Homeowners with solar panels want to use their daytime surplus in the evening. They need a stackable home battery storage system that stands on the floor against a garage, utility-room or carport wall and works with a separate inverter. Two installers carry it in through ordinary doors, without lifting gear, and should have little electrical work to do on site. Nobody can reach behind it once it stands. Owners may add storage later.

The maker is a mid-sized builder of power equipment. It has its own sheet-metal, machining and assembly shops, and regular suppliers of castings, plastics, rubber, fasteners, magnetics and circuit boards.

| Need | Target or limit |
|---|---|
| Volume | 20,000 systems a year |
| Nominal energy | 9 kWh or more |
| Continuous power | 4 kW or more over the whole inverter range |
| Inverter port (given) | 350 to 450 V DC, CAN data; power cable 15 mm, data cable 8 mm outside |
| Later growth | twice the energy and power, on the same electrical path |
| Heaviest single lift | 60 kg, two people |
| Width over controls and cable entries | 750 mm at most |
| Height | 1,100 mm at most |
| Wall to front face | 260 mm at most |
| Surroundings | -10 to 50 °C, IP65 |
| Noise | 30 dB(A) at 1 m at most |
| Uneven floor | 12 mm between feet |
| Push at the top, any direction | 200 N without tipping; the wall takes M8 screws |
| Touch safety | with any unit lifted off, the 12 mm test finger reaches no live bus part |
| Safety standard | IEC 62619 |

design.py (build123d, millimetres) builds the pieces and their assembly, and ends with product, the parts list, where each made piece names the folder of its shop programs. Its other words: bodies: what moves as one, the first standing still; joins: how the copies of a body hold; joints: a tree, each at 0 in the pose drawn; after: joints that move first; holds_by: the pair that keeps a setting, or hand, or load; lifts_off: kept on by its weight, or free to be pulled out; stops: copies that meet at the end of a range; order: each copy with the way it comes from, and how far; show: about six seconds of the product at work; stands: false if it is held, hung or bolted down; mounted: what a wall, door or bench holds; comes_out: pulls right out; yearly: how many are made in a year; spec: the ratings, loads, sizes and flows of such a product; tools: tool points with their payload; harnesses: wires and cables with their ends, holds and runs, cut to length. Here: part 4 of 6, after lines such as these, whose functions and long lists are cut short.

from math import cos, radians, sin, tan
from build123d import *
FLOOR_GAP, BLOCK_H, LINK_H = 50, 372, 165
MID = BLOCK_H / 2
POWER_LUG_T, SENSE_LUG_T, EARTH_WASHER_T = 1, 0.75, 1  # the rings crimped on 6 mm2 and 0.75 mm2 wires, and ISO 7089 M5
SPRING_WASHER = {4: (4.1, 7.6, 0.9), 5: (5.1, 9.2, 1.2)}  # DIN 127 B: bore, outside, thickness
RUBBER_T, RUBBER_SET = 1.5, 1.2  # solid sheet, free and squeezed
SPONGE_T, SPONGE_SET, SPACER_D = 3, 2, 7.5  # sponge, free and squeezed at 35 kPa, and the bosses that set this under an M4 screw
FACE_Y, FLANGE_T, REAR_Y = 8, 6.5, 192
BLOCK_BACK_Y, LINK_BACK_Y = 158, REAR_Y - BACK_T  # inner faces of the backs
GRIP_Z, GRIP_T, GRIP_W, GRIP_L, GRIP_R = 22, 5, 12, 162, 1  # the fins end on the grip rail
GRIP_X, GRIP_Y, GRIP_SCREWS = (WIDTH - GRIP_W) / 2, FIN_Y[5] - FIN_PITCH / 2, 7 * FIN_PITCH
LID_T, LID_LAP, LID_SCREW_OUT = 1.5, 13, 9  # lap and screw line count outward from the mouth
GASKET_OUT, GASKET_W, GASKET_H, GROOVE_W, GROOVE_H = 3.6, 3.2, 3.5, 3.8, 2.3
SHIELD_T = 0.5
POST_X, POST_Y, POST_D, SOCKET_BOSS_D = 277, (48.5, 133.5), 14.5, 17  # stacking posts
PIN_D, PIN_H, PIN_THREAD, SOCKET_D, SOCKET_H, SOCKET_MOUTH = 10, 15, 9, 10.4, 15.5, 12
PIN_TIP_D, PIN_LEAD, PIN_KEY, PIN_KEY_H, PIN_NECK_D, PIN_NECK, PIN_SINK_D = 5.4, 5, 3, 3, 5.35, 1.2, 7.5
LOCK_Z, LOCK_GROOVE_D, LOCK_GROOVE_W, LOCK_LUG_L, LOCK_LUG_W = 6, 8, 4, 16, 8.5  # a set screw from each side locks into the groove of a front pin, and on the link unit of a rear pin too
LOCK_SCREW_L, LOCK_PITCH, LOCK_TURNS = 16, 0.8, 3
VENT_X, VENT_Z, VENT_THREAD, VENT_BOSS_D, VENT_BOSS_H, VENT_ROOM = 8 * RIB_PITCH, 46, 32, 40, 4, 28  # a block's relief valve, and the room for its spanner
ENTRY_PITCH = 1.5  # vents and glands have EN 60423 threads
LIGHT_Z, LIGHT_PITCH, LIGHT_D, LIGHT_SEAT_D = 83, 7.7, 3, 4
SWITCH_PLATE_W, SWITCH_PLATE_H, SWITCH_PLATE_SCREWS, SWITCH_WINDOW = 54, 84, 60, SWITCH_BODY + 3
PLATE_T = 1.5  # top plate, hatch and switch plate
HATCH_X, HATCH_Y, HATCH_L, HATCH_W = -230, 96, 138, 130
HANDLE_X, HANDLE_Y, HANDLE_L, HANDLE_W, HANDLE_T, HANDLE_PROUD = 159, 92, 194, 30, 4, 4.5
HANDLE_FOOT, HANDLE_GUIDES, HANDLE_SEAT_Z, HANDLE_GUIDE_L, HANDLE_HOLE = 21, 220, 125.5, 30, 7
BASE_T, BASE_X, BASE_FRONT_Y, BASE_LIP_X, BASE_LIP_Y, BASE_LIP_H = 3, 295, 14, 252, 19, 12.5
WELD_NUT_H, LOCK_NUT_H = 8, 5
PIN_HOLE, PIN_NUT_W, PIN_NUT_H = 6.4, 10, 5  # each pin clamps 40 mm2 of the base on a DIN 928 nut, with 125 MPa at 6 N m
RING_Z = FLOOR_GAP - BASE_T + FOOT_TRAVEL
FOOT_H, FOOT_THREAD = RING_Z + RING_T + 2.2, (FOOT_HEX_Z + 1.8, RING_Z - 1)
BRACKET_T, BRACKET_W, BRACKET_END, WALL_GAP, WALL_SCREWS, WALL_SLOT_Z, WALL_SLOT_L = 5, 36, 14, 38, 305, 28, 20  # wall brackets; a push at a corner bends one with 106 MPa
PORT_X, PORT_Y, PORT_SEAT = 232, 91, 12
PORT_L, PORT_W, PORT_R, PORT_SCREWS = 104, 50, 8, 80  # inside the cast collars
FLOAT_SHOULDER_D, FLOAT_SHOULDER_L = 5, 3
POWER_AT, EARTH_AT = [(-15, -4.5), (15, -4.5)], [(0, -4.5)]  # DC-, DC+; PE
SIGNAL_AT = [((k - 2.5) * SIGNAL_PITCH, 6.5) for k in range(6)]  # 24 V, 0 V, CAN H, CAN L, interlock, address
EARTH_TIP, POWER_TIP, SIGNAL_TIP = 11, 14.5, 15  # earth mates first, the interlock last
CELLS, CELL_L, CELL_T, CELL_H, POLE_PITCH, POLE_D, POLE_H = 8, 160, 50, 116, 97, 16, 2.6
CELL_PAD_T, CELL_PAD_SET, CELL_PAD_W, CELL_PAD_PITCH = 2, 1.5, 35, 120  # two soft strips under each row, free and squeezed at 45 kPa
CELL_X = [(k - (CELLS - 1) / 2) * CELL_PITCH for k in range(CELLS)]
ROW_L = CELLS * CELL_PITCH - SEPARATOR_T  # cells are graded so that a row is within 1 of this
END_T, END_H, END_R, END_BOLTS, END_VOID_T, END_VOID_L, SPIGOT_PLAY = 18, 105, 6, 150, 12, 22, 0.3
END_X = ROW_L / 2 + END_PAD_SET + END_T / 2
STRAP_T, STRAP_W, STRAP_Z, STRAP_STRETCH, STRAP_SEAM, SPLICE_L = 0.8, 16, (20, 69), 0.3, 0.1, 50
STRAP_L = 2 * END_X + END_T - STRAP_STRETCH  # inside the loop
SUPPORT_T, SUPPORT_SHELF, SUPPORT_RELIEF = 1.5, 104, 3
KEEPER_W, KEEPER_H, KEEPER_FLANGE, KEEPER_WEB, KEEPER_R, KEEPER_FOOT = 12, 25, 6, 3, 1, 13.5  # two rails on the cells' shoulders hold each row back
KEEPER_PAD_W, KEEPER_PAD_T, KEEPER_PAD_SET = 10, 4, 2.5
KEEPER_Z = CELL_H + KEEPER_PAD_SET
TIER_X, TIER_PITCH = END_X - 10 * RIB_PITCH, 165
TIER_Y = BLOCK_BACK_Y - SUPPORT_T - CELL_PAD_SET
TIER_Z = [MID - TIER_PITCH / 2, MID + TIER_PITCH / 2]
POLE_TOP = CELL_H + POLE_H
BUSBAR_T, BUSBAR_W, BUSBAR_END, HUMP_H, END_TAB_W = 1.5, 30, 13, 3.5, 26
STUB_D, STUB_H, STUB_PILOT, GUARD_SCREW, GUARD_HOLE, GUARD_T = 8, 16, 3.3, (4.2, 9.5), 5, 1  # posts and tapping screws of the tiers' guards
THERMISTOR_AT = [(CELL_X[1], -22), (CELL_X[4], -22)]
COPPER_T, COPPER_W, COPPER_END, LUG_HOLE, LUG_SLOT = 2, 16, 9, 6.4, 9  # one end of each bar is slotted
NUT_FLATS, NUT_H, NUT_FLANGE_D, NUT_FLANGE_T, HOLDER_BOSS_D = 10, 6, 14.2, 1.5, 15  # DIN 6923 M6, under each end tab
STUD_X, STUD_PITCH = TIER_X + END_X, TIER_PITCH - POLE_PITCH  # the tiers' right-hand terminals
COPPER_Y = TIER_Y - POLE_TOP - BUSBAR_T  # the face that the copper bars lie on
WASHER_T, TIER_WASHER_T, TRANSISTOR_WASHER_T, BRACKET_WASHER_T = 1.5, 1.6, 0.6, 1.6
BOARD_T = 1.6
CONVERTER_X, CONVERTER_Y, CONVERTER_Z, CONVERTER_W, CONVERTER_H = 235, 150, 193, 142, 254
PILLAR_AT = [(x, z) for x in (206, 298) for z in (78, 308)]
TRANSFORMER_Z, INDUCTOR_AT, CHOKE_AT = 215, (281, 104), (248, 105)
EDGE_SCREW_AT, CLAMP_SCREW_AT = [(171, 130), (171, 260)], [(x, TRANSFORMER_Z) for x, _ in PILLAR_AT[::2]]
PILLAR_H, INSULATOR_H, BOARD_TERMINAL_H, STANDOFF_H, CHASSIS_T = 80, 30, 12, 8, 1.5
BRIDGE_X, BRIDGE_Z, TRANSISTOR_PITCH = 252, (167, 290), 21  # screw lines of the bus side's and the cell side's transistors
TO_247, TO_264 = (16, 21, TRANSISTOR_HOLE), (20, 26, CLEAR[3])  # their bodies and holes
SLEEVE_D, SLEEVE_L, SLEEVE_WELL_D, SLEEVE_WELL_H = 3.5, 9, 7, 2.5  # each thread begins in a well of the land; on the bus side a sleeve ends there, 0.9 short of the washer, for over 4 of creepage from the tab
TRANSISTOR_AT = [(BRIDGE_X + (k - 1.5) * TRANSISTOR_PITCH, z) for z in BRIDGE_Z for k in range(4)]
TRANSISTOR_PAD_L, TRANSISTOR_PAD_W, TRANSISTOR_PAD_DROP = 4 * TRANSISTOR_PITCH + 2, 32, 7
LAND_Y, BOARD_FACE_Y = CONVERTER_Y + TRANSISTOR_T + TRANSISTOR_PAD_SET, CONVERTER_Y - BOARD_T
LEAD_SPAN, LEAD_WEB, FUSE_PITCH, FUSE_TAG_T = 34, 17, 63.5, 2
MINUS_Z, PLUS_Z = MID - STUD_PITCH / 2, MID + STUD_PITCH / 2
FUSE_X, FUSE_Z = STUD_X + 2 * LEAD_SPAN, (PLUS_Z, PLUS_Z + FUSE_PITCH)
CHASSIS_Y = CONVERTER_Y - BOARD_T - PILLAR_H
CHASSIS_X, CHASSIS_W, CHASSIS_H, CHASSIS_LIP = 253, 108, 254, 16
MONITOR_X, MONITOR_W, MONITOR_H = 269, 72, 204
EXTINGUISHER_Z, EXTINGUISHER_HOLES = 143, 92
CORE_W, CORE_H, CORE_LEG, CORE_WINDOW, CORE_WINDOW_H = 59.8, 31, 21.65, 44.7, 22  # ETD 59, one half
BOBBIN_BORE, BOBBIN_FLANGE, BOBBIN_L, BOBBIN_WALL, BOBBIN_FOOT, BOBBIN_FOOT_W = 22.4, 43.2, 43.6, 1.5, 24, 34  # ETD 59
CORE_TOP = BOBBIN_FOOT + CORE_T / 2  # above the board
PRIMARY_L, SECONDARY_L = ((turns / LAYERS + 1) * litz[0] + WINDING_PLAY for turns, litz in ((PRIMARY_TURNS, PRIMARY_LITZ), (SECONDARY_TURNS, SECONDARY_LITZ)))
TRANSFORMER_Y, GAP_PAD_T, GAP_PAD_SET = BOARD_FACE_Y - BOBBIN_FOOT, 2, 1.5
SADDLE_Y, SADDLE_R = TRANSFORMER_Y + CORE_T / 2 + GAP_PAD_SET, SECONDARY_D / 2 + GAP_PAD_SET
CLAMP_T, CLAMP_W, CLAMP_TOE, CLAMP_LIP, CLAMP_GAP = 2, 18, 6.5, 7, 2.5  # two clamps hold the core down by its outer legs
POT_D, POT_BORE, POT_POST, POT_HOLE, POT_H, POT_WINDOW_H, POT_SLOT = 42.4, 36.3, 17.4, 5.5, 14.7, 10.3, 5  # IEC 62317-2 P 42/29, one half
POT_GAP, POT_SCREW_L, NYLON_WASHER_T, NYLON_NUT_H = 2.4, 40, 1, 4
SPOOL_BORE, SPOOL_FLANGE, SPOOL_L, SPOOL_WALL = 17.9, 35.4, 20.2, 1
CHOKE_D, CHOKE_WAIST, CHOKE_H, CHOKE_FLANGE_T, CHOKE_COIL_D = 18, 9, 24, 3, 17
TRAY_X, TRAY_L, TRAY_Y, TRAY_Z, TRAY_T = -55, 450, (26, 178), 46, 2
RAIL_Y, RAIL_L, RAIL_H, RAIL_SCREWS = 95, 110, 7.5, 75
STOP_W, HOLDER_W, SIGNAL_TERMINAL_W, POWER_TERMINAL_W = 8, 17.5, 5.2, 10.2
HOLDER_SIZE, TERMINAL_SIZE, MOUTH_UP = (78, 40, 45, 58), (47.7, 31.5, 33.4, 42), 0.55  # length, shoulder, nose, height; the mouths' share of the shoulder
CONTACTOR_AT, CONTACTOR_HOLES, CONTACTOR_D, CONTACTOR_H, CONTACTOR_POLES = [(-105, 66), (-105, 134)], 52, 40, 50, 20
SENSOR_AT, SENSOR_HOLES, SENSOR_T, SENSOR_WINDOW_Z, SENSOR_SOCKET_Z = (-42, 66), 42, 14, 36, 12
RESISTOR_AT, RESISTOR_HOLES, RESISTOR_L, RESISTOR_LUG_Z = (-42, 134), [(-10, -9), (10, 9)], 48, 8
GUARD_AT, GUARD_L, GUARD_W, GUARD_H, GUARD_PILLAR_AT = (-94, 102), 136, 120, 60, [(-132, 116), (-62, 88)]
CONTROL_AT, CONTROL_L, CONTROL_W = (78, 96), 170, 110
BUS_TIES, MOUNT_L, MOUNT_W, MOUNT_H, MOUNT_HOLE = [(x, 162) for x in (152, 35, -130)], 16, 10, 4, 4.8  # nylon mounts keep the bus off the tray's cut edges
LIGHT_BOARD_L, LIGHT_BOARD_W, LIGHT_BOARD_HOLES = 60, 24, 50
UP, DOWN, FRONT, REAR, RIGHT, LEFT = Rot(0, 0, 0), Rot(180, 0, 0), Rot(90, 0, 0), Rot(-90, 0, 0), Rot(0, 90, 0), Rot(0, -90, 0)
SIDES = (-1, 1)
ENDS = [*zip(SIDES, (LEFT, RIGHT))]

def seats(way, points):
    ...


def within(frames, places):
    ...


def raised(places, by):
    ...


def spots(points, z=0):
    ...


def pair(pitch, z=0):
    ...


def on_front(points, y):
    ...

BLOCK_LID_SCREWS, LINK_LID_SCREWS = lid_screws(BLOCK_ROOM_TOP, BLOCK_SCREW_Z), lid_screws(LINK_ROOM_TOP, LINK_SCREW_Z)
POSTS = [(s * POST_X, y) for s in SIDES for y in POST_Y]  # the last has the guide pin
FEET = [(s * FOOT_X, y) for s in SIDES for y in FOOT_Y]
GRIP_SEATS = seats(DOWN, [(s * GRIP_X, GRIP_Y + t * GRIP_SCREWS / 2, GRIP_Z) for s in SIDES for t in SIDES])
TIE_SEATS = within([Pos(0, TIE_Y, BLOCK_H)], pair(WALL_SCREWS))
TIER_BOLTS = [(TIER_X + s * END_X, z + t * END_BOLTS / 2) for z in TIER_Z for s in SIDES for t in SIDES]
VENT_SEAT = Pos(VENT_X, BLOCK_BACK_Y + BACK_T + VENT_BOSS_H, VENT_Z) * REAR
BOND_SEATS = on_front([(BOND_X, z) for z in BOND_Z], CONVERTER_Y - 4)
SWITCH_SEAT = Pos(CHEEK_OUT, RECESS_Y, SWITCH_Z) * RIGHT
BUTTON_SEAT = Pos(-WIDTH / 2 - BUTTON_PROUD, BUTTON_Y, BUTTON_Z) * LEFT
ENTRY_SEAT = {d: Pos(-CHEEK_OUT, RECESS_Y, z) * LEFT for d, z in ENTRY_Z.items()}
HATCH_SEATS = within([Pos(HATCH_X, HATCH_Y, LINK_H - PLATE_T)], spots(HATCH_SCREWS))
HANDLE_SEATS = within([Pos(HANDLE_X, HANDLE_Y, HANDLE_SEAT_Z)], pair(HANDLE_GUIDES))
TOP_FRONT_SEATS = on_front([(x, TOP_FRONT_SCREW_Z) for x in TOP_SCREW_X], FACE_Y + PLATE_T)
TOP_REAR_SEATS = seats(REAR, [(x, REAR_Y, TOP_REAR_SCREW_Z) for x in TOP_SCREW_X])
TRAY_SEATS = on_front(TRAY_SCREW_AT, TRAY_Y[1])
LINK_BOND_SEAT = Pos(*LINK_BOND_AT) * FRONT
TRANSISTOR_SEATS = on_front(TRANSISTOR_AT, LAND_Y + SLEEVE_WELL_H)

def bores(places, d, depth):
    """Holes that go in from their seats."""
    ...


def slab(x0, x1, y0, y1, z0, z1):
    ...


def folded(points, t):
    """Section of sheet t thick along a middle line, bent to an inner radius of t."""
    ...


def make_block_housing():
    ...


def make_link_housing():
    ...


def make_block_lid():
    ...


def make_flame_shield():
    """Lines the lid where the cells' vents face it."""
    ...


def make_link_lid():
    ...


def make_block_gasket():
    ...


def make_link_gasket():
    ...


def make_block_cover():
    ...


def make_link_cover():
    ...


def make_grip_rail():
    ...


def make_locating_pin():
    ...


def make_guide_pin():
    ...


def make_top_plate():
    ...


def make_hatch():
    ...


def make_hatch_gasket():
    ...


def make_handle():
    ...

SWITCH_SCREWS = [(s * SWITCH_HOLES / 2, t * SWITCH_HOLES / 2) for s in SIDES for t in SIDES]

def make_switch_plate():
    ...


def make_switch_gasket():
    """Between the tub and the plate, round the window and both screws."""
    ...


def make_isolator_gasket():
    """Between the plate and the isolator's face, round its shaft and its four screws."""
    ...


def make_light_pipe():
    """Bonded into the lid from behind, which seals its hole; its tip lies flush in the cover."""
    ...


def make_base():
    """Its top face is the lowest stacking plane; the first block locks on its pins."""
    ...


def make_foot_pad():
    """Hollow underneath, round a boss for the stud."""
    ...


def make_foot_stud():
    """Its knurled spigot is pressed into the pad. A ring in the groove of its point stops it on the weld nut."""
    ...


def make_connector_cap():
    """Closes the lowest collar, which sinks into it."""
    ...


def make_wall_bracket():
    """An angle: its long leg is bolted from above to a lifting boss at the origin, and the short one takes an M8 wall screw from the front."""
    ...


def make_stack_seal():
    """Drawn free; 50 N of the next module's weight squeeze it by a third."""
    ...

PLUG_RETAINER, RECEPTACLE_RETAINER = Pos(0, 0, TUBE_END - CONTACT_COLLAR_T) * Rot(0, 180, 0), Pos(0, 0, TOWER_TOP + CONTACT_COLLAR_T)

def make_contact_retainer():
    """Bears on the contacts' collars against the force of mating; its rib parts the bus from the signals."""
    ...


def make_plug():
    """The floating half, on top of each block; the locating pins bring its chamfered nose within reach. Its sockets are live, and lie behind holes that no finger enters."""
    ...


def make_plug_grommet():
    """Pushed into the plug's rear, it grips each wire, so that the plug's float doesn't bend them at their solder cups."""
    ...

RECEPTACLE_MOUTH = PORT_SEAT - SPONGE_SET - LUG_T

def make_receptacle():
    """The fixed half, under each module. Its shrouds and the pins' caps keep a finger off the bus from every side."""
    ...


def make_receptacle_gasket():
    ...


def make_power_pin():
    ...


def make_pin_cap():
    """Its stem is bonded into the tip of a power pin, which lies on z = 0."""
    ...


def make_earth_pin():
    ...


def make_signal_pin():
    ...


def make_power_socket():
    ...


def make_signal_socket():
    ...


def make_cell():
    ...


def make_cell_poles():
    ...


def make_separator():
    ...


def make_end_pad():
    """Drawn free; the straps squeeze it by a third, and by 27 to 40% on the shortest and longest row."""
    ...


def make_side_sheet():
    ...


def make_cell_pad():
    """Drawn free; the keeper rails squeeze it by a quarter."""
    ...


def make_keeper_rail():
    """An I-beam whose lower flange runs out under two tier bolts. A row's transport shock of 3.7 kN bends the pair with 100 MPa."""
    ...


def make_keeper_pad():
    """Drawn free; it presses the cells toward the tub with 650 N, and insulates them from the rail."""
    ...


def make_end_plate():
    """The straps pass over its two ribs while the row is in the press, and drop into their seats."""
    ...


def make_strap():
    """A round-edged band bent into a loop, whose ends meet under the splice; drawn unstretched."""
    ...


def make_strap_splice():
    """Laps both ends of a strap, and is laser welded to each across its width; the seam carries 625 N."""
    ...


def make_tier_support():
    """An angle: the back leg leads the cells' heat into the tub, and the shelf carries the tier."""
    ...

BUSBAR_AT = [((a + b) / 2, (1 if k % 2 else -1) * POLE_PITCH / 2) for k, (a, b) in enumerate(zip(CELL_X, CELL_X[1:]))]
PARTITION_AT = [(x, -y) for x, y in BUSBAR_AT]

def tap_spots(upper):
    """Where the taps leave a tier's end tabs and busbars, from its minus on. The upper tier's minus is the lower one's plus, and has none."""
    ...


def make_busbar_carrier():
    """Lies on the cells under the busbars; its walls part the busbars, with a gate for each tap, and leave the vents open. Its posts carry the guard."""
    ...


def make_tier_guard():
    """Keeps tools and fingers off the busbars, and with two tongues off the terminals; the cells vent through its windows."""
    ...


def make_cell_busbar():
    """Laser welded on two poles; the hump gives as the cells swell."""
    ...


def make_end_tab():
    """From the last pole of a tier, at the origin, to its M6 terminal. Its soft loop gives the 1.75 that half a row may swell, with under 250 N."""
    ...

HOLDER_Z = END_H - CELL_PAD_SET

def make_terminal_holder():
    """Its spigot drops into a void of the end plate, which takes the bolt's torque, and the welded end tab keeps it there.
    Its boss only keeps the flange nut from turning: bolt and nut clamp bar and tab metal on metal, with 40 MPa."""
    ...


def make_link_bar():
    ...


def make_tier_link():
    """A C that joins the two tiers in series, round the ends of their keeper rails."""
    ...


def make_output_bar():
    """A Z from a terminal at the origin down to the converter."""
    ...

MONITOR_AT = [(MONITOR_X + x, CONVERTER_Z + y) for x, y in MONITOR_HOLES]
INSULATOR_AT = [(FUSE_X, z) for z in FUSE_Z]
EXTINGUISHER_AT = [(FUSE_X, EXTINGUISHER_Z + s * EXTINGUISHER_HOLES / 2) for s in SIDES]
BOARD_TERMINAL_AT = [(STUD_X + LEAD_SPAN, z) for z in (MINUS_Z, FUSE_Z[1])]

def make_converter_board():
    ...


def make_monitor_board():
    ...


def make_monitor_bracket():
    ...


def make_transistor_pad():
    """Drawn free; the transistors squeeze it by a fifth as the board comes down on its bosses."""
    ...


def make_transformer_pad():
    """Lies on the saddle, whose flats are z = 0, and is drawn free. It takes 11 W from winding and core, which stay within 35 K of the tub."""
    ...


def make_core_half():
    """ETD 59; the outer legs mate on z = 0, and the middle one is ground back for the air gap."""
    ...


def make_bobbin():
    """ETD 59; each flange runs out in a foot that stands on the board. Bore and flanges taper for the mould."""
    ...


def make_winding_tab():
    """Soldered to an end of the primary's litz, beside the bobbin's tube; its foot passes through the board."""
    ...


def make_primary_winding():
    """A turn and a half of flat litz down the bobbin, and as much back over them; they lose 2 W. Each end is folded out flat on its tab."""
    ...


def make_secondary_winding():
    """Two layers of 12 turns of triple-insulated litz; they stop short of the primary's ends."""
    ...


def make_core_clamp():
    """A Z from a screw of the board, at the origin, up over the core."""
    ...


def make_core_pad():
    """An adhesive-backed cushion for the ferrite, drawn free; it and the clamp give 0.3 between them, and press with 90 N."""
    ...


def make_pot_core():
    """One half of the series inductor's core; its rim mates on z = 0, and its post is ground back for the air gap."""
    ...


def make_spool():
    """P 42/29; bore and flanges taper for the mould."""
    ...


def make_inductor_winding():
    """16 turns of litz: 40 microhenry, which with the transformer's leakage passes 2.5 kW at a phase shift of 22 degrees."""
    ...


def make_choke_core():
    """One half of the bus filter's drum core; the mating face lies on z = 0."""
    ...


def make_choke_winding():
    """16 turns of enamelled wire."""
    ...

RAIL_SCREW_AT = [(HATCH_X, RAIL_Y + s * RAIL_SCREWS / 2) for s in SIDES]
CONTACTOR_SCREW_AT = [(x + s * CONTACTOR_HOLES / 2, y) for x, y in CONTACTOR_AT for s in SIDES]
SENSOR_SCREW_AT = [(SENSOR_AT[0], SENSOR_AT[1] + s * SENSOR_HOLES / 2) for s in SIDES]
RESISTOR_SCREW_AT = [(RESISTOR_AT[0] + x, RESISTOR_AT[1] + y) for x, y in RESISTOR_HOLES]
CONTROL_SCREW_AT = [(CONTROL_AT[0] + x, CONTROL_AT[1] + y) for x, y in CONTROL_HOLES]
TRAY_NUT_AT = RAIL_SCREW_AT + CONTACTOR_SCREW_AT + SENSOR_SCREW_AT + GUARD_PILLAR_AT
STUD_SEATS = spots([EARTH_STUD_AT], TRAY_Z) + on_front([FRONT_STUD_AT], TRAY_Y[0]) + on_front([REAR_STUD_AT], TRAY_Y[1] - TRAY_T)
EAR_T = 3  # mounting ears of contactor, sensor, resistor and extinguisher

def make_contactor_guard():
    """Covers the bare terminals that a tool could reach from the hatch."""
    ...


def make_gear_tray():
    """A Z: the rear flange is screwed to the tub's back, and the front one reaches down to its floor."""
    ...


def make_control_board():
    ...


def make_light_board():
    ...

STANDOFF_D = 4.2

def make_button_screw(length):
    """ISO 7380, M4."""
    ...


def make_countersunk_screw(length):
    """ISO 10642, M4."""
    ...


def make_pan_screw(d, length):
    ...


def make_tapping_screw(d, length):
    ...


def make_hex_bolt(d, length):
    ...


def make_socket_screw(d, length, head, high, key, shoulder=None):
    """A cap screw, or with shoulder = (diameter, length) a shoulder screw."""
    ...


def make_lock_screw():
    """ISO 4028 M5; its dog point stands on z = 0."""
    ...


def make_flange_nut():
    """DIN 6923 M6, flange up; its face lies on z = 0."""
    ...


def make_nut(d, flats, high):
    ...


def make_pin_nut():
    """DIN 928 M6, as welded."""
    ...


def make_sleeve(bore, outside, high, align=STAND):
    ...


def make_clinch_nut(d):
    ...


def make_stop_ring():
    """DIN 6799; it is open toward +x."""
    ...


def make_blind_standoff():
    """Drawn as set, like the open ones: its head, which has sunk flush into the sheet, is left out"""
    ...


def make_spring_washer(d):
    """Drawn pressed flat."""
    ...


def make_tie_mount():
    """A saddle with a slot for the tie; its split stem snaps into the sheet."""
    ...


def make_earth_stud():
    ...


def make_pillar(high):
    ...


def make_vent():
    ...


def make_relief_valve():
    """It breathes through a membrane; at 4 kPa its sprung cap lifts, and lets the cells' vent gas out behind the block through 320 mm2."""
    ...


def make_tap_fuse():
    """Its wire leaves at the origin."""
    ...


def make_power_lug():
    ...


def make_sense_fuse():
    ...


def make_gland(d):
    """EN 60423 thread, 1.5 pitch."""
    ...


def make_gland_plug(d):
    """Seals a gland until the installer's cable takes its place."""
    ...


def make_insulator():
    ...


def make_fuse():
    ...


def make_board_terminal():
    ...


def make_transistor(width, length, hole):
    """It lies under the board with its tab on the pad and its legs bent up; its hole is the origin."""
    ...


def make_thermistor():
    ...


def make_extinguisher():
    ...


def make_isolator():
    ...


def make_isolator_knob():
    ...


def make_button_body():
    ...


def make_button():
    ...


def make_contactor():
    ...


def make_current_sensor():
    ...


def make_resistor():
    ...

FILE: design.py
def make_din_rail():
    """EN 60715, 35 x 7.5."""
    lip = RAIL_H - 0.5
    with BuildPart() as part:
        with BuildSketch(Plane.YZ):
            add(folded([(-17.5, lip), (-13, lip), (-13, 0.5), (13, 0.5), (13, lip), (17.5, lip)], 1))
        extrude(amount=RAIL_L / 2, both=True)
        with BuildSketch():
            with GridLocations(25, 0, 4, 1):
                SlotOverall(15, 5.3)
        extrude(amount=1, mode=Mode.SUBTRACT)
    return part.part


def make_rail_device(width, length, shoulder, nose, high, mouths=True):
    """A terminal, fuse holder or end stop for EN 60715 rail; the rail's face is z = 0."""
    with BuildPart() as part:
        add([slab(-width / 2, width / 2, -length / 2, length / 2, -5.5, shoulder), slab(-width / 2, width / 2, -nose / 2, nose / 2, 0, high)])
        add([slab(-width, width, -16, 16, -5.5, 0), slab(-width, width, -17.6, 17.6, -1.2, 0)], mode=Mode.SUBTRACT)
        if mouths:
            with Locations(*[(0, s * length / 2, MOUTH_UP * shoulder) for s in SIDES]):
                Box(0.6 * width, 16, 8, mode=Mode.SUBTRACT)
            add(bores(spots([(0, s * (length / 2 - 12)) for s in SIDES], high), min(0.6 * width, 6), high - shoulder + 4), mode=Mode.SUBTRACT)
    return part.part


# ---- Places
BASE = Pos(0, 0, FLOOR_GAP)
BLOCKS = [Pos(0, 0, FLOOR_GAP + k * BLOCK_H) for k in range(2)]
LINK = Pos(0, 0, FLOOR_GAP + 2 * BLOCK_H)
MODULES = BLOCKS + [LINK]
PORTS = within(MODULES, [Pos(PORT_X, PORT_Y, 0)])  # under each module; a plug stands in the upper two
TIER_BACKS = within(BLOCKS, on_front([(TIER_X, z) for z in TIER_Z], BLOCK_BACK_Y))
TIERS = within(BLOCKS, [Pos(TIER_X, TIER_Y, z) * FRONT * Rot(0, 0, turn) for z, turn in zip(TIER_Z, (0, 180))])  # their terminals face each other
KEEPERS, KEEPER_FEET = within(TIERS, [Pos(0, s * END_BOLTS / 2, KEEPER_Z) for s in SIDES]), within(BLOCKS, on_front(TIER_BOLTS, TIER_Y - KEEPER_Z - KEEPER_FLANGE))
ACROSS = Plane.YZ.location
QUARTER, HALF = Rot(0, 0, 90), Rot(0, 0, 180)
TRANSFORMERS = within(BLOCKS, [Pos(BRIDGE_X, TRANSFORMER_Y, TRANSFORMER_Z) * HALF])
INDUCTORS = within(BLOCKS, on_front([INDUCTOR_AT], BOARD_FACE_Y - POT_H))
SPOOLS = raised(INDUCTORS, SPOOL_L / 2 - POT_WINDOW_H)
CLAMPS = within(BLOCKS, [p * turn for p, turn in zip(on_front(CLAMP_SCREW_AT, BOARD_FACE_Y), (UP, HALF))])
CHOKES = within(BLOCKS, on_front([CHOKE_AT], BOARD_FACE_Y - CHOKE_H / 2))
# bolted joints of a block: minus, plus, the two ends of the tier link, the fuse's two, the converter's two
POWER_JOINTS = within(BLOCKS, on_front([(x, z) for x in (STUD_X, TIER_X - END_X) for z in (MINUS_Z, PLUS_Z)] + INSULATOR_AT, COPPER_Y - COPPER_T)
                      + on_front(BOARD_TERMINAL_AT, BOARD_FACE_Y - BOARD_TERMINAL_H - COPPER_T))
LOCK_SCREWS = [module * Pos(s * (POST_X + LOCK_GROOVE_D / 2), y, LOCK_Z) * way
               for module, y in [*[(m, POST_Y[0]) for m in MODULES], (LINK, POST_Y[1])] for s, way in ENDS]  # the last two hold the link unit's rear
BRACKETS = within(BLOCKS[1:], TIE_SEATS)
TAP_FUSES = [[tier * Pos(x, y, POLE_TOP + BUSBAR_T) * (UP if y > 0 else HALF) for x, y in tap_spots(t % 2)] for t, tier in enumerate(TIERS)]
SWITCH = LINK * SWITCH_SEAT * Pos(0, 0, SPONGE_SET)
ISOLATOR = SWITCH * Pos(0, 0, -RUBBER_SET)
TRAY = LINK * Pos(0, 0, TRAY_Z)
EARTH_SEATS = within(BLOCKS, BOND_SEATS) + within([LINK], [*STUD_SEATS, LINK_BOND_SEAT])
EARTH_SPRINGS = raised(EARTH_SEATS, EARTH_WASHER_T + POWER_LUG_T)  # each lies on a wire's ring
EARTH_HEADS = raised(EARTH_SPRINGS, SPRING_WASHER[5][2])
POLE_SPRINGS = within(within([TRAY], spots(CONTACTOR_AT)), pair(CONTACTOR_POLES, CONTACTOR_H + POWER_LUG_T + SENSE_LUG_T))
POWER_LUGS = [Pos(x + s * CONTACTOR_POLES / 2, y, TRAY_Z + CONTACTOR_H) * Rot(0, 0, -90 * s) for x, y in CONTACTOR_AT for s in SIDES]
SENSE_FUSES = [Pos(*at, TRAY_Z) * p * turn for at, turn in zip(CONTACTOR_AT, (UP, HALF)) for p in pair(CONTACTOR_POLES, CONTACTOR_H + POWER_LUG_T)]  # within the link unit
LIGHTS = LINK * Pos(0, FACE_Y, LIGHT_Z) * FRONT
LIGHT_STANDOFFS = [p * DOWN for p in within([LIGHTS], pair(LIGHT_BOARD_HOLES, LID_T))]
STANDOFFS = within(BLOCKS, on_front(MONITOR_AT, CHASSIS_Y)) + within([TRAY], spots(CONTROL_SCREW_AT, -TRAY_T))
RAIL_ROW = [STOP_W] + 2 * [HOLDER_W] + 4 * [SIGNAL_TERMINAL_W] + 3 * [POWER_TERMINAL_W] + [STOP_W]  # from the front
ON_RAIL = [TRAY * Pos(HATCH_X, RAIL_Y - sum(RAIL_ROW) / 2 + sum(RAIL_ROW[:k]) + w / 2, RAIL_H) * QUARTER for k, w in enumerate(RAIL_ROW)]


def in_blocks(points, y):
    return within(BLOCKS, on_front(points, y))


def copies(piece, places):
    return [p * piece for p in places]


if __name__ == "__main__":
    assembly = Compound(children=[
        BASE * make_base(),  # Base-1
        *copies(make_nut(10, 17, WELD_NUT_H), spots(FEET, FLOOR_GAP - BASE_T - WELD_NUT_H)),  # Weld nut
        *copies(make_nut(10, 16, LOCK_NUT_H), spots(FEET, FLOOR_GAP - BASE_T - WELD_NUT_H - LOCK_NUT_H)),  # Lock nut
        *copies(make_foot_pad(), spots(FEET)),  # Foot pad
        *copies(make_foot_stud(), spots(FEET)),  # Foot stud
        *copies(make_stop_ring(), spots(FEET, RING_Z)),  # Stop ring
        *copies(make_pin_nut(), [BASE * p * DOWN for p in spots(POSTS, -BASE_T)]),  # Pin weld nut
        *copies(make_locating_pin(), within(MODULES, spots(POSTS[:-1]))),  # Locating pin
        *copies(make_guide_pin(), within(MODULES, spots(POSTS[-1:]))),  # Guide pin
        PORTS[0] * make_connector_cap(),  # Connector cap-1
        *copies(make_lock_screw(), LOCK_SCREWS),  # Lock screw
        *copies(make_wall_bracket(), BRACKETS),  # Wall bracket
        *copies(make_sleeve(8.4, 16, BRACKET_WASHER_T), raised(BRACKETS, BRACKET_T)),  # Bracket washer
        *copies(make_hex_bolt(8, 16), raised(BRACKETS, BRACKET_T + BRACKET_WASHER_T)),  # Bracket bolt

        *copies(make_block_housing(), BLOCKS),  # Block housing
        *copies(make_block_gasket(), in_blocks([(0, 0)], FACE_Y + GROOVE_H)),  # Block gasket
        *copies(make_block_lid(), in_blocks([(0, 0)], FACE_Y)),  # Block lid
        *copies(make_flame_shield(), in_blocks([(TIER_X, MID)], FACE_Y + SHIELD_T)),  # Flame shield
        *copies(make_button_screw(8), in_blocks(BLOCK_LID_SCREWS, FACE_Y - LID_T) + within([LINK], on_front(LINK_LID_SCREWS, FACE_Y - LID_T))),  # Lid screw
        *copies(make_block_cover(), in_blocks([(0, 0)], 0)),  # Block cover

        *copies(make_grip_rail(), within(BLOCKS, seats(DOWN, [(s * GRIP_X, GRIP_Y, GRIP_Z) for s in SIDES]))),  # Grip rail
        *copies(make_countersunk_screw(12), within(BLOCKS, raised(GRIP_SEATS, GRIP_T))),  # Grip screw
        *copies(make_relief_valve(), within(BLOCKS, [VENT_SEAT])),  # Relief valve
        *copies(make_sleeve(5.3, 10, EARTH_WASHER_T), EARTH_SEATS),  # Earth washer
        *copies(make_spring_washer(5), EARTH_SPRINGS),  # Earth spring washer
        *copies(make_pan_screw(5, 12), EARTH_HEADS[:4] + EARTH_HEADS[-1:]),  # Earth screw

        *copies(make_plug(), PORTS[1:]),  # Plug
        *copies(make_power_socket(), within(PORTS[1:], spots(POWER_AT + EARTH_AT))),  # Power socket
        *copies(make_signal_socket(), within(PORTS[1:], spots(SIGNAL_AT))),  # Signal socket
        *copies(make_plug_grommet(), raised(PORTS[1:], -PORT_SEAT)),  # Plug grommet
        *copies(make_socket_screw(4, 7, 13, 3, 2.5, (FLOAT_SHOULDER_D, FLOAT_SHOULDER_L)), within(PORTS[1:], pair(PORT_SCREWS, -PORT_SEAT))),  # Plug shoulder screw
        *copies(make_stack_seal(), PORTS[1:]),  # Stack seal
        *copies(make_receptacle(), PORTS),  # Receptacle
        *copies(make_receptacle_gasket(), raised(PORTS, PORT_SEAT - SPONGE_SET)),  # Receptacle gasket
        *copies(make_power_pin(), within(PORTS, spots(POWER_AT))),  # Power pin
        *copies(make_pin_cap(), [p * DOWN for p in within(PORTS, spots(POWER_AT, POWER_TIP))]),  # Pin cap
        *copies(make_earth_pin(), within(PORTS, spots(EARTH_AT))),  # Earth pin
        *copies(make_signal_pin(), within(PORTS, spots(SIGNAL_AT))),  # Signal pin
        *copies(make_contact_retainer(), within(PORTS, [RECEPTACLE_RETAINER]) + within(PORTS[1:], [PLUG_RETAINER])),  # Contact retainer
        *copies(make_button_screw(12), [p * DOWN for p in within(PORTS, pair(PORT_SCREWS, RECEPTACLE_MOUTH))]),  # Receptacle screw

        *copies(make_tier_support(), TIER_BACKS),  # Tier support
        *copies(make_cell_pad(), within(TIER_BACKS, [Pos(0, s * CELL_PAD_PITCH / 2, SUPPORT_T) for s in SIDES])),  # Cell pad
        *copies(make_cell(), within(TIERS, [Pos(x, 0) * QUARTER for x in CELL_X])),  # Cell
        *copies(make_cell_poles(), within(TIERS, [Pos(x, 0) * QUARTER for x in CELL_X])),  # Cell poles
        *copies(make_separator(), within(TIERS, [Pos(x + CELL_T / 2, 0, CELL_H / 2) * ACROSS for x in CELL_X[:-1]])),  # Separator
        *copies(make_end_pad(), within(TIERS, [turn * Pos(ROW_L / 2, 0, END_H / 2 - CELL_PAD_SET) * ACROSS for turn in (HALF, UP)])),  # End pad
        *copies(make_side_sheet(), within(TIERS, [turn * Pos(0, -CELL_L / 2, CELL_H / 2) * FRONT for turn in (UP, HALF)])),  # Side sheet
        *copies(make_end_plate(), within(TIERS, [turn * Pos(END_X, 0, -CELL_PAD_SET) for turn in (HALF, UP)])),  # End plate
        *copies(make_strap(), within(TIERS, [Pos(0, 0, z - CELL_PAD_SET) for z in STRAP_Z])),  # Strap
        *copies(make_strap_splice(), within(TIERS, [Pos(STRAP_L / 2 + STRAP_T, 0, z + STRAP_W / 2 - CELL_PAD_SET) * ACROSS for z in STRAP_Z])),  # Strap splice
        *copies(make_sleeve(6.4, KEEPER_W, KEEPER_Z - HOLDER_Z), in_blocks(TIER_BOLTS, TIER_Y - HOLDER_Z)),  # Keeper spacer
        *copies(make_keeper_rail(), KEEPERS),  # Keeper rail
        *copies(make_keeper_pad(), raised(KEEPERS, -KEEPER_PAD_T)),  # Keeper pad
        *copies(make_sleeve(6.4, 12, TIER_WASHER_T), KEEPER_FEET),  # Tier washer
        *copies(make_socket_screw(6, 140, 10, 6, 5), raised(KEEPER_FEET, TIER_WASHER_T)),  # Tier bolt
        *copies(make_terminal_holder(), within(TIERS, [Pos(s * END_X, POLE_PITCH / 2, HOLDER_Z) for s in SIDES])),  # Terminal holder
        *copies(make_flange_nut(), within(TIERS, [Pos(s * END_X, POLE_PITCH / 2, POLE_TOP) for s in SIDES])),  # Terminal nut
        *copies(make_busbar_carrier(), raised(TIERS, CELL_H)),  # Busbar carrier
        *copies(make_cell_busbar(), within(TIERS, spots(BUSBAR_AT, POLE_TOP))),  # Cell busbar
        *copies(make_end_tab(), within(TIERS, [Pos(x, POLE_PITCH / 2, POLE_TOP) * turn for x, turn in ((CELL_X[0], HALF), (CELL_X[-1], UP))])),  # End tab
        *copies(make_tap_fuse(), sum(TAP_FUSES, [])),  # Tap fuse
        *copies(make_thermistor(), within(TIERS, spots(THERMISTOR_AT, CELL_H))),  # Thermistor
        *copies(make_tier_guard(), raised(TIERS, CELL_H + STUB_H)),  # Tier guard
        *copies(make_tapping_screw(*GUARD_SCREW), within(TIERS, spots(PARTITION_AT, CELL_H + STUB_H + GUARD_T))),  # Tier guard screw

        *copies(make_converter_board(), in_blocks([(CONVERTER_X, CONVERTER_Z)], CONVERTER_Y)),  # Converter board
        *copies(make_transistor(*TO_264), in_blocks(TRANSISTOR_AT[4:], CONVERTER_Y)),  # Transistor
        *copies(make_transistor(*TO_247), in_blocks(TRANSISTOR_AT[:4], CONVERTER_Y)),  # Bus transistor
        *copies(make_sleeve(3.05, SLEEVE_D, SLEEVE_L), within(BLOCKS, TRANSISTOR_SEATS[:4])),  # Transistor sleeve
        *copies(make_sleeve(3.2, 7, TRANSISTOR_WASHER_T), in_blocks(TRANSISTOR_AT, BOARD_FACE_Y)),  # Transistor washer
        *copies(make_pan_screw(3, 16), in_blocks(TRANSISTOR_AT, BOARD_FACE_Y - TRANSISTOR_WASHER_T)),  # Transistor screw
        *copies(make_transistor_pad(), in_blocks([(BRIDGE_X, z - TRANSISTOR_PAD_DROP) for z in BRIDGE_Z], LAND_Y)),  # Transistor pad
        *copies(make_transformer_pad(), in_blocks([(BRIDGE_X, TRANSFORMER_Z)], SADDLE_Y)),  # Transformer pad
        *copies(make_board_terminal(), in_blocks(BOARD_TERMINAL_AT, BOARD_FACE_Y)),  # Board terminal
        *copies(make_bobbin(), TRANSFORMERS),  # Bobbin
        *copies(make_primary_winding(), TRANSFORMERS),  # Primary winding
        *copies(make_secondary_winding(), raised(TRANSFORMERS, (SECONDARY_L - PRIMARY_L) / 2)),  # Secondary winding
        *copies(make_winding_tab(), within(raised(TRANSFORMERS, (PRIMARY_L + COPPER_T) / 2), [UP, Rot(0, 180, 0)])),  # Winding tab
        *copies(make_core_half(), within(raised(TRANSFORMERS, BOBBIN_L / 2 - CORE_WINDOW_H), [UP, DOWN])),  # Core half
        *copies(make_core_pad(), in_blocks([(BRIDGE_X + s * (CORE_W - CLAMP_LIP) / 2, TRANSFORMER_Z) for s in SIDES], BOARD_FACE_Y - CORE_TOP)),  # Core pad
        *copies(make_core_clamp(), CLAMPS),  # Core clamp
        *copies(make_pan_screw(4, 10), raised(CLAMPS, CLAMP_T)),  # Core screw
        *copies(make_pot_core(), within(INDUCTORS, [DOWN, UP])),  # Pot core
        *copies(make_spool(), SPOOLS),  # Spool
        *copies(make_inductor_winding(), SPOOLS),  # Inductor winding
        *copies(make_sleeve(5.3, 10, NYLON_WASHER_T), raised(INDUCTORS, POT_H)),  # Inductor washer
        *copies(make_pan_screw(5, POT_SCREW_L), [p * DOWN for p in raised(INDUCTORS, -POT_H - BOARD_T)]),  # Inductor screw
        *copies(make_nut(5, 8, NYLON_NUT_H), raised(INDUCTORS, POT_H + NYLON_WASHER_T)),  # Inductor nut
        *copies(make_choke_core(), within(CHOKES, [DOWN, UP])),  # Choke core
        *copies(make_choke_winding(), CHOKES),  # Choke winding
        *copies(make_pan_screw(4, 8), in_blocks(EDGE_SCREW_AT, BOARD_FACE_Y)),  # Converter screw
        *copies(make_pillar(PILLAR_H), in_blocks(PILLAR_AT, BOARD_FACE_Y)),  # Pillar
        *copies(make_monitor_bracket(), in_blocks([(CHASSIS_X, CONVERTER_Z)], CHASSIS_Y)),  # Monitor bracket
        *copies(make_pan_screw(4, 8), in_blocks(PILLAR_AT, CHASSIS_Y - CHASSIS_T)),  # Pillar screw
        *copies(make_sleeve(3, STANDOFF_D, STANDOFF_H), STANDOFFS),  # Standoff
        *copies(make_pan_screw(3, 6), raised(STANDOFFS, STANDOFF_H + BOARD_T)),  # Board screw
        *copies(make_monitor_board(), in_blocks([(MONITOR_X, CONVERTER_Z)], CHASSIS_Y - STANDOFF_H)),  # Monitor board
        *copies(make_clinch_nut(4), [p * DOWN for p in in_blocks(EXTINGUISHER_AT, CHASSIS_Y) + within([TRAY], spots(TRAY_NUT_AT, -TRAY_T))]),  # Clinch nut M4
        *copies(make_extinguisher(), in_blocks([(FUSE_X, EXTINGUISHER_Z)], CHASSIS_Y - CHASSIS_T)),  # Extinguisher
        *copies(make_pan_screw(4, 8), in_blocks(EXTINGUISHER_AT, CHASSIS_Y - CHASSIS_T - EAR_T)),  # Extinguisher screw
        *copies(make_insulator(), in_blocks(INSULATOR_AT, CHASSIS_Y - CHASSIS_T)),  # Insulator
        *copies(make_hex_bolt(6, 10), [p * DOWN for p in in_blocks(INSULATOR_AT, CHASSIS_Y)]),  # Insulator bolt
        *copies(make_fuse(), in_blocks([(FUSE_X, sum(FUSE_Z) / 2)], COPPER_Y + FUSE_TAG_T)),  # Block fuse
        *copies(make_link_bar(), in_blocks([(STUD_X + LEAD_SPAN, PLUS_Z)], COPPER_Y)),  # Link bar
        *copies(make_tier_link(), [p * QUARTER for p in in_blocks([(TIER_X - END_X, MID)], COPPER_Y)]),  # Tier link
        *copies(make_output_bar(), within(BLOCKS, [Pos(STUD_X, COPPER_Y, MINUS_Z) * FRONT, Pos(FUSE_X, COPPER_Y, FUSE_Z[1]) * FRONT * HALF])),  # Output bar
        *copies(make_sleeve(6.4, 14, WASHER_T), POWER_JOINTS),  # Conical washer
        *copies(make_hex_bolt(6, 14), raised(POWER_JOINTS, WASHER_T)),  # Terminal bolt

        LINK * make_link_housing(),  # Link housing-1
        LINK * Pos(0, FACE_Y + GROOVE_H, 0) * FRONT * make_link_gasket(),  # Link gasket-1
        LINK * Pos(0, FACE_Y, 0) * FRONT * make_link_lid(),  # Link lid-1
        LINK * FRONT * make_link_cover(),  # Link cover-1
        *copies(make_light_pipe(), [LIGHTS * Pos(k * LIGHT_PITCH, 0) for k in (-1, 0, 1)]),  # Light pipe
        LIGHTS * Pos(0, 0, LID_T - STANDOFF_H - BOARD_T) * make_light_board(),  # Light board-1
        *copies(make_blind_standoff(), LIGHT_STANDOFFS),  # Blind standoff
        *copies(make_pan_screw(3, 5), raised(LIGHT_STANDOFFS, STANDOFF_H + BOARD_T)),  # Light board screw
        LINK * make_top_plate(),  # Top plate-1
        *copies(make_button_screw(8), within([LINK], raised(TOP_FRONT_SEATS + TOP_REAR_SEATS, PLATE_T))),  # Top plate screw
        LINK * Pos(HATCH_X, HATCH_Y, LINK_H - PLATE_T - SPONGE_SET) * make_hatch_gasket(),  # Hatch gasket-1
        LINK * Pos(HATCH_X, HATCH_Y, LINK_H - PLATE_T) * make_hatch(),  # Hatch-1
        *copies(make_countersunk_screw(10), within([LINK], raised(HATCH_SEATS, PLATE_T))),  # Hatch screw
        LINK * Pos(HANDLE_X, HANDLE_Y, HANDLE_SEAT_Z) * make_handle(),  # Handle-1
        *copies(make_socket_screw(5, 9.5, 10, 4.5, 3, (6, HANDLE_GUIDE_L)), within([LINK], HANDLE_SEATS)),  # Handle shoulder screw
        LINK * SWITCH_SEAT * make_switch_gasket(),  # Switch gasket-1
        SWITCH * make_switch_plate(),  # Switch plate-1
        *copies(make_button_screw(8), within([SWITCH], pair(SWITCH_PLATE_SCREWS, PLATE_T))),  # Switch plate screw
        ISOLATOR * make_isolator_gasket(),  # Isolator gasket-1
        ISOLATOR * make_isolator(),  # Isolator-1
        SWITCH * Pos(0, 0, PLATE_T) * make_isolator_knob(),  # Isolator knob-1
        *copies(make_pan_screw(3, 8), within([SWITCH], spots(SWITCH_SCREWS, PLATE_T))),  # Isolator screw
        LINK * BUTTON_SEAT * make_button_body(),  # Wake switch-1
        LINK * BUTTON_SEAT * make_button(),  # Wake button-1
        LINK * ENTRY_SEAT[25] * make_gland(25),  # Power gland-1
        LINK * ENTRY_SEAT[25] * make_gland_plug(25),  # Power gland plug-1
        LINK * ENTRY_SEAT[20] * make_gland(20),  # Data gland-1
        LINK * ENTRY_SEAT[20] * make_gland_plug(20),  # Data gland plug-1
        LINK * ENTRY_SEAT[12] * make_vent(),  # Pressure vent-1

        LINK * make_gear_tray(),  # Gear tray-1
        *copies(make_pan_screw(4, 10), within([LINK], raised(TRAY_SEATS, TRAY_T))),  # Tray screw
        *copies(make_clinch_nut(3), [TRAY * p * DOWN for p in spots(RESISTOR_SCREW_AT, -TRAY_T)]),  # Clinch nut M3
        *copies(make_earth_stud(), raised(EARTH_SEATS[4:-1], -TRAY_T)),  # Earth stud
        *copies(make_nut(5, 8, 4.7), EARTH_HEADS[4:-1]),  # Earth nut
        *copies(make_tie_mount(), within([TRAY], spots(BUS_TIES))),  # Tie mount
        TRAY * Pos(HATCH_X, RAIL_Y) * QUARTER * make_din_rail(),  # DIN rail-1
        *copies(make_rail_device(STOP_W, 45, 20, 20, 28, False), [ON_RAIL[0], ON_RAIL[-1]]),  # End stop
        *copies(make_rail_device(HOLDER_W, *HOLDER_SIZE), ON_RAIL[1:3]),  # Bus fuse holder
        *copies(make_rail_device(SIGNAL_TERMINAL_W, *TERMINAL_SIZE), ON_RAIL[3:7]),  # Signal terminal
        *copies(make_rail_device(POWER_TERMINAL_W, *TERMINAL_SIZE), ON_RAIL[7:9]),  # Power terminal
        ON_RAIL[9] * make_rail_device(POWER_TERMINAL_W, *TERMINAL_SIZE),  # Earth terminal-1
        *copies(make_contactor(), within([TRAY], spots(CONTACTOR_AT))),  # Contactor
        *copies(make_power_lug(), within([LINK], POWER_LUGS)),  # Power lug
        *copies(make_sense_fuse(), within([LINK], SENSE_FUSES)),  # Sense fuse
        *copies(make_spring_washer(4), POLE_SPRINGS),  # Contactor spring washer
        *copies(make_pan_screw(4, 10), raised(POLE_SPRINGS, SPRING_WASHER[4][2])),  # Contactor terminal screw
        TRAY * Pos(*SENSOR_AT) * make_current_sensor(),  # Current sensor-1
        *copies(make_pan_screw(4, 8), within([TRAY], spots(RAIL_SCREW_AT, 1) + spots(CONTACTOR_SCREW_AT + SENSOR_SCREW_AT, EAR_T))),  # Gear screw
        TRAY * Pos(*RESISTOR_AT) * make_resistor(),  # Precharge resistor-1
        *copies(make_pan_screw(3, 8), within([TRAY], spots(RESISTOR_SCREW_AT, EAR_T))),  # Resistor screw
        TRAY * Pos(*CONTROL_AT, STANDOFF_H - TRAY_T) * make_control_board(),  # Control board-1
        *copies(make_pillar(GUARD_H), within([TRAY], spots(GUARD_PILLAR_AT))),  # Guard pillar
        TRAY * Pos(*GUARD_AT, GUARD_H) * make_contactor_guard(),  # Contactor guard-1
        *copies(make_pan_screw(4, 8), within([TRAY], spots(GUARD_PILLAR_AT, GUARD_H + GUARD_T))),  # Guard screw
    ])


# ---- Product
def made(material, finish, **more):
    return {"material": material, "finish": finish, **more}


def bought(name, material, finish, grams, *threads):
    return {"bought": name, "material": material, "finish": finish, "grams": grams, **({"threads": list(threads)} if threads else {})}


def thread(male, d, pitch, z0, z1, x=0, y=0):
    return {"male": male, "d": d, "pitch": pitch, "from": [x, y, z0], "to": [x, y, z1]}


def standard(name, finish="zinc steel"):
    return {"bought": name, "finish": finish}


BLACK, WHITE, GREY, ORANGE, STAINLESS = "#1c1d20 paint", "#f7f8fa plastic", "#a0a6b4 paint", "#f07818 paint", "stainless steel"
CELL_NAME = "prismatic cell 3.2 V 100 Ah, 160 x 50 x 116"  # lithium iron phosphate, rechargeable
ISOLATOR_NAME = "rotary DC isolator switch 2-pole 32 A 600 V, panel mount, with detent and shaft seal"
BUTTON_NAME = "panel push button 12 mm, momentary, long sealed plunger, 2 A 36 V"
SPONGE = made("foam", "black rubber")  # closed-cell EPDM sponge, adhesive-backed where it is flat
PIECES = {
    "Base": made("mild steel S235", BLACK),
    "Foot pad": made("zinc", "chrome"),
    "Foot stud": made("cold-heading steel C10C", "zinc steel", threads=[thread(True, 10, 1.5, *FOOT_THREAD)]),
    **{name: made("stainless steel 304", STAINLESS, threads=[thread(True, 6, 1, -PIN_NECK, -PIN_THREAD)]) for name in ("Locating pin", "Guide pin")},
    "Connector cap": SPONGE,
    "Wall bracket": made("galvanised steel DX51D", "zinc steel"),
    "Block housing": made("aluminium A380", BLACK, threads=[thread(False, 6, 1, BLOCK_H, BLOCK_H - 11, x, y) for x, y in POSTS]),
    "Block gasket": SPONGE,
    "Block lid": made("galvanised steel DX51D", "zinc steel"),
    "Flame shield": made("mica sheet", "#b8a888 plastic"),
    "Block cover": made("PC-ABS V0", WHITE),
    "Grip rail": made("aluminium 6063-T6", "aluminium"),
    "Plug": made("PBT-GF30 V0", "black plastic"),
    "Power socket": made("phosphor bronze", "silver"),
    "Signal socket": made("phosphor bronze", "gold"),
    "Plug grommet": made("rubber EPDM", "black rubber"),
    "Stack seal": SPONGE,
    "Receptacle": made("PBT-GF30 V0", "black plastic"),
    "Receptacle gasket": SPONGE,
    "Power pin": made("copper ETP", "silver"),
    "Pin cap": made("PBT-GF30 V0", "black plastic"),
    "Earth pin": made("copper ETP", "silver"),
    "Signal pin": made("brass C260", "gold"),
    "Contact retainer": made("PBT-GF30 V0", "black plastic"),
    "Tier support": made("aluminium 5052-H32", "aluminium"),
    "Cell pad": made("silicone", "#c9a0a8 plastic"),  # ceramic-filled and tacky, like the transistor and transformer pads
    "Separator": made("G10 laminate", "#c8c878 plastic"),
    "End pad": made("foam", "black rubber"),  # firm EVA, which presses the row with 2.5 kN
    "Side sheet": made("PC V0", "black plastic"),
    "End plate": made("aluminium 6063-T6", "aluminium"),
    "Keeper rail": made("aluminium 6063-T6", "aluminium"),
    "Keeper pad": made("foam", "black rubber"),  # the same EVA as the end pads
    "Strap": made("stainless steel 304", STAINLESS, flexible=True),
    "Strap splice": made("stainless steel 304", STAINLESS),
    "Terminal holder": made("PBT-GF30 V0", "black plastic"),
    "Busbar carrier": made("PC-ABS V0", "black plastic"),
    "Tier guard": made("PC V0", "clear"),
    "Cell busbar": made("aluminium 1350", "aluminium"),
    "End tab": made("aluminium 1350", "nickel"),
    "Converter board": made("FR4", "green plastic"),
    "Transistor pad": made("silicone", "#c9a0a8 plastic"),
    "Transformer pad": made("silicone", "#c9a0a8 plastic"),
    "Bobbin": made("bakelite", "black plastic"),  # a thermoset, as the tabs are soldered on it
    "Primary winding": made("copper winding", "copper"),
    "Secondary winding": made("copper winding", "copper"),
    "Winding tab": made("copper ETP", "tin"),
    "Core half": made("ceramic ferrite MnZn", "dark grey plastic"),
    "Core pad": made("rubber EPDM", "black rubber"),
    "Core clamp": made("aluminium 5052-H32", "aluminium"),
    "Pot core": made("ceramic ferrite MnZn", "dark grey plastic"),
    "Spool": made("PBT-GF30 V0", "black plastic"),
    "Inductor winding": made("copper winding", "copper"),
    "Choke core": made("ceramic ferrite NiZn", "dark grey plastic"),
    "Choke winding": made("copper winding", "copper"),
    "Monitor bracket": made("galvanised steel DX51D", "zinc steel"),
    "Monitor board": made("FR4", "green plastic"),
    "Link bar": made("copper ETP", ORANGE),
    "Tier link": made("copper ETP", ORANGE),
    "Output bar": made("copper ETP", ORANGE),
    "Link housing": made("aluminium A380", BLACK),
    "Link gasket": SPONGE,
    "Link lid": made("galvanised steel DX51D", "zinc steel"),
    "Link cover": made("PC-ABS V0", WHITE),
    "Light pipe": made("PC", "clear"),
    "Light board": made("FR4", "green plastic"),
    "Top plate": made("aluminium 5052-H32", GREY),
    "Hatch gasket": SPONGE,
    "Hatch": made("aluminium 5052-H32", GREY),
    "Handle": made("structural steel S355", GREY),  # the cold-forming grade S355MC
    "Switch gasket": SPONGE,
    "Isolator gasket": made("rubber EPDM", "black rubber"),
    "Switch plate": made("galvanised steel DX51D", GREY),
    "Gear tray": made("galvanised steel DX51D", "zinc steel"),

    "Contactor guard": made("PC V0", "clear"),
    "Control board": made("FR4", "green plastic"),
}
PIECES = {name: {"folder": name.lower().replace(" ", "_"), **piece} for name, piece in PIECES.items()} | {
    "Weld nut": bought("hexagon weld nut M10, DIN 929", "mild steel S235", "zinc steel", 9, thread(False, 10, 1.5, 0, WELD_NUT_H)),
    "Pin weld nut": bought("square weld nut M6, DIN 928", "mild steel S235", "zinc steel", 2.8, thread(False, 6, 1, 0, PIN_NUT_H)),
    "Blind standoff": bought("blind self-clinching standoff M3 x 8, drawn as set", "zinc steel", "zinc steel", 0.72, thread(False, 3, 0.5, STANDOFF_H, STANDOFF_H / 2)),  # keeps the lid tight
    "Pressure vent": bought("membrane vent plug M12 x 1.5, IP68", "PA6", "black plastic", 3, thread(True, 12, ENTRY_PITCH, 0, -8)),
    "Relief valve": bought("battery pack relief valve M32 x 1.5 with breathing membrane and O-ring, opens at 4 kPa, IP68", "aluminium", "aluminium", 32, thread(True, VENT_THREAD, ENTRY_PITCH, 0, -8)),
    "Lock screw": bought("set screw with dog point M5 x 16, ISO 4028, A2, with locking patch", "stainless steel 304", STAINLESS, 2, thread(True, 5, LOCK_PITCH, LOCK_SCREW_L, 2.5)),
    "Terminal nut": bought("flange nut M6, DIN 6923, class 8, plain face, zinc plated", "zinc steel", "zinc steel", 3.5, thread(False, 6, 1, 0, -NUT_H)),
    "Keeper spacer": bought(f"aluminium round spacer M6 x {KEEPER_Z - HOLDER_Z:g}, plain, outside {KEEPER_W}", "aluminium", "aluminium", 3.3),
    "Tap fuse": bought("sensing fuse 0.5 A 63 V on an aluminium weld tab, with lead", "aluminium", "aluminium", 0.1),
    "Power lug": bought("crimp ring M4 for 6 mm2, tinned copper", "copper", "tin", 1.4),
    "Sense fuse": bought("ceramic fuse T2A 450 V DC, 5 x 20, sleeved, with M4 ring and lead", "ceramic and copper", "black plastic", 3),
    "Transistor sleeve": bought("insulating sleeve for M3, 3.5 x 9", "PPS", "white plastic", 0.03),
    "Plug shoulder screw": bought("shoulder screw 5 x 3, M4, wide head 13", "stainless steel 304", STAINLESS, 4, thread(True, 4, 0.7, 0, -7)),
    "Handle shoulder screw": bought("shoulder screw 6 x 30, M5, ISO 7379, A2 black", "stainless steel 304", "blackened steel", 10.4, thread(True, 5, 0.8, 0, -9.5)),
    "Cell": bought(CELL_NAME, "aluminium case, blue film", "blue plastic", 1947.7),
    "Cell poles": bought(CELL_NAME, "aluminium", "aluminium", 2.8),
    "Thermistor": bought("NTC thermistor 10 k, flat head, with leads", "epoxy", "black plastic", 0.5),
    "Transistor": bought("power MOSFET 150 V 3 milliohm, TO-264, 12 W lost", "epoxy and copper", "black plastic", 10),  # hot and with empty cells: 9 W conducting, 3 W switching
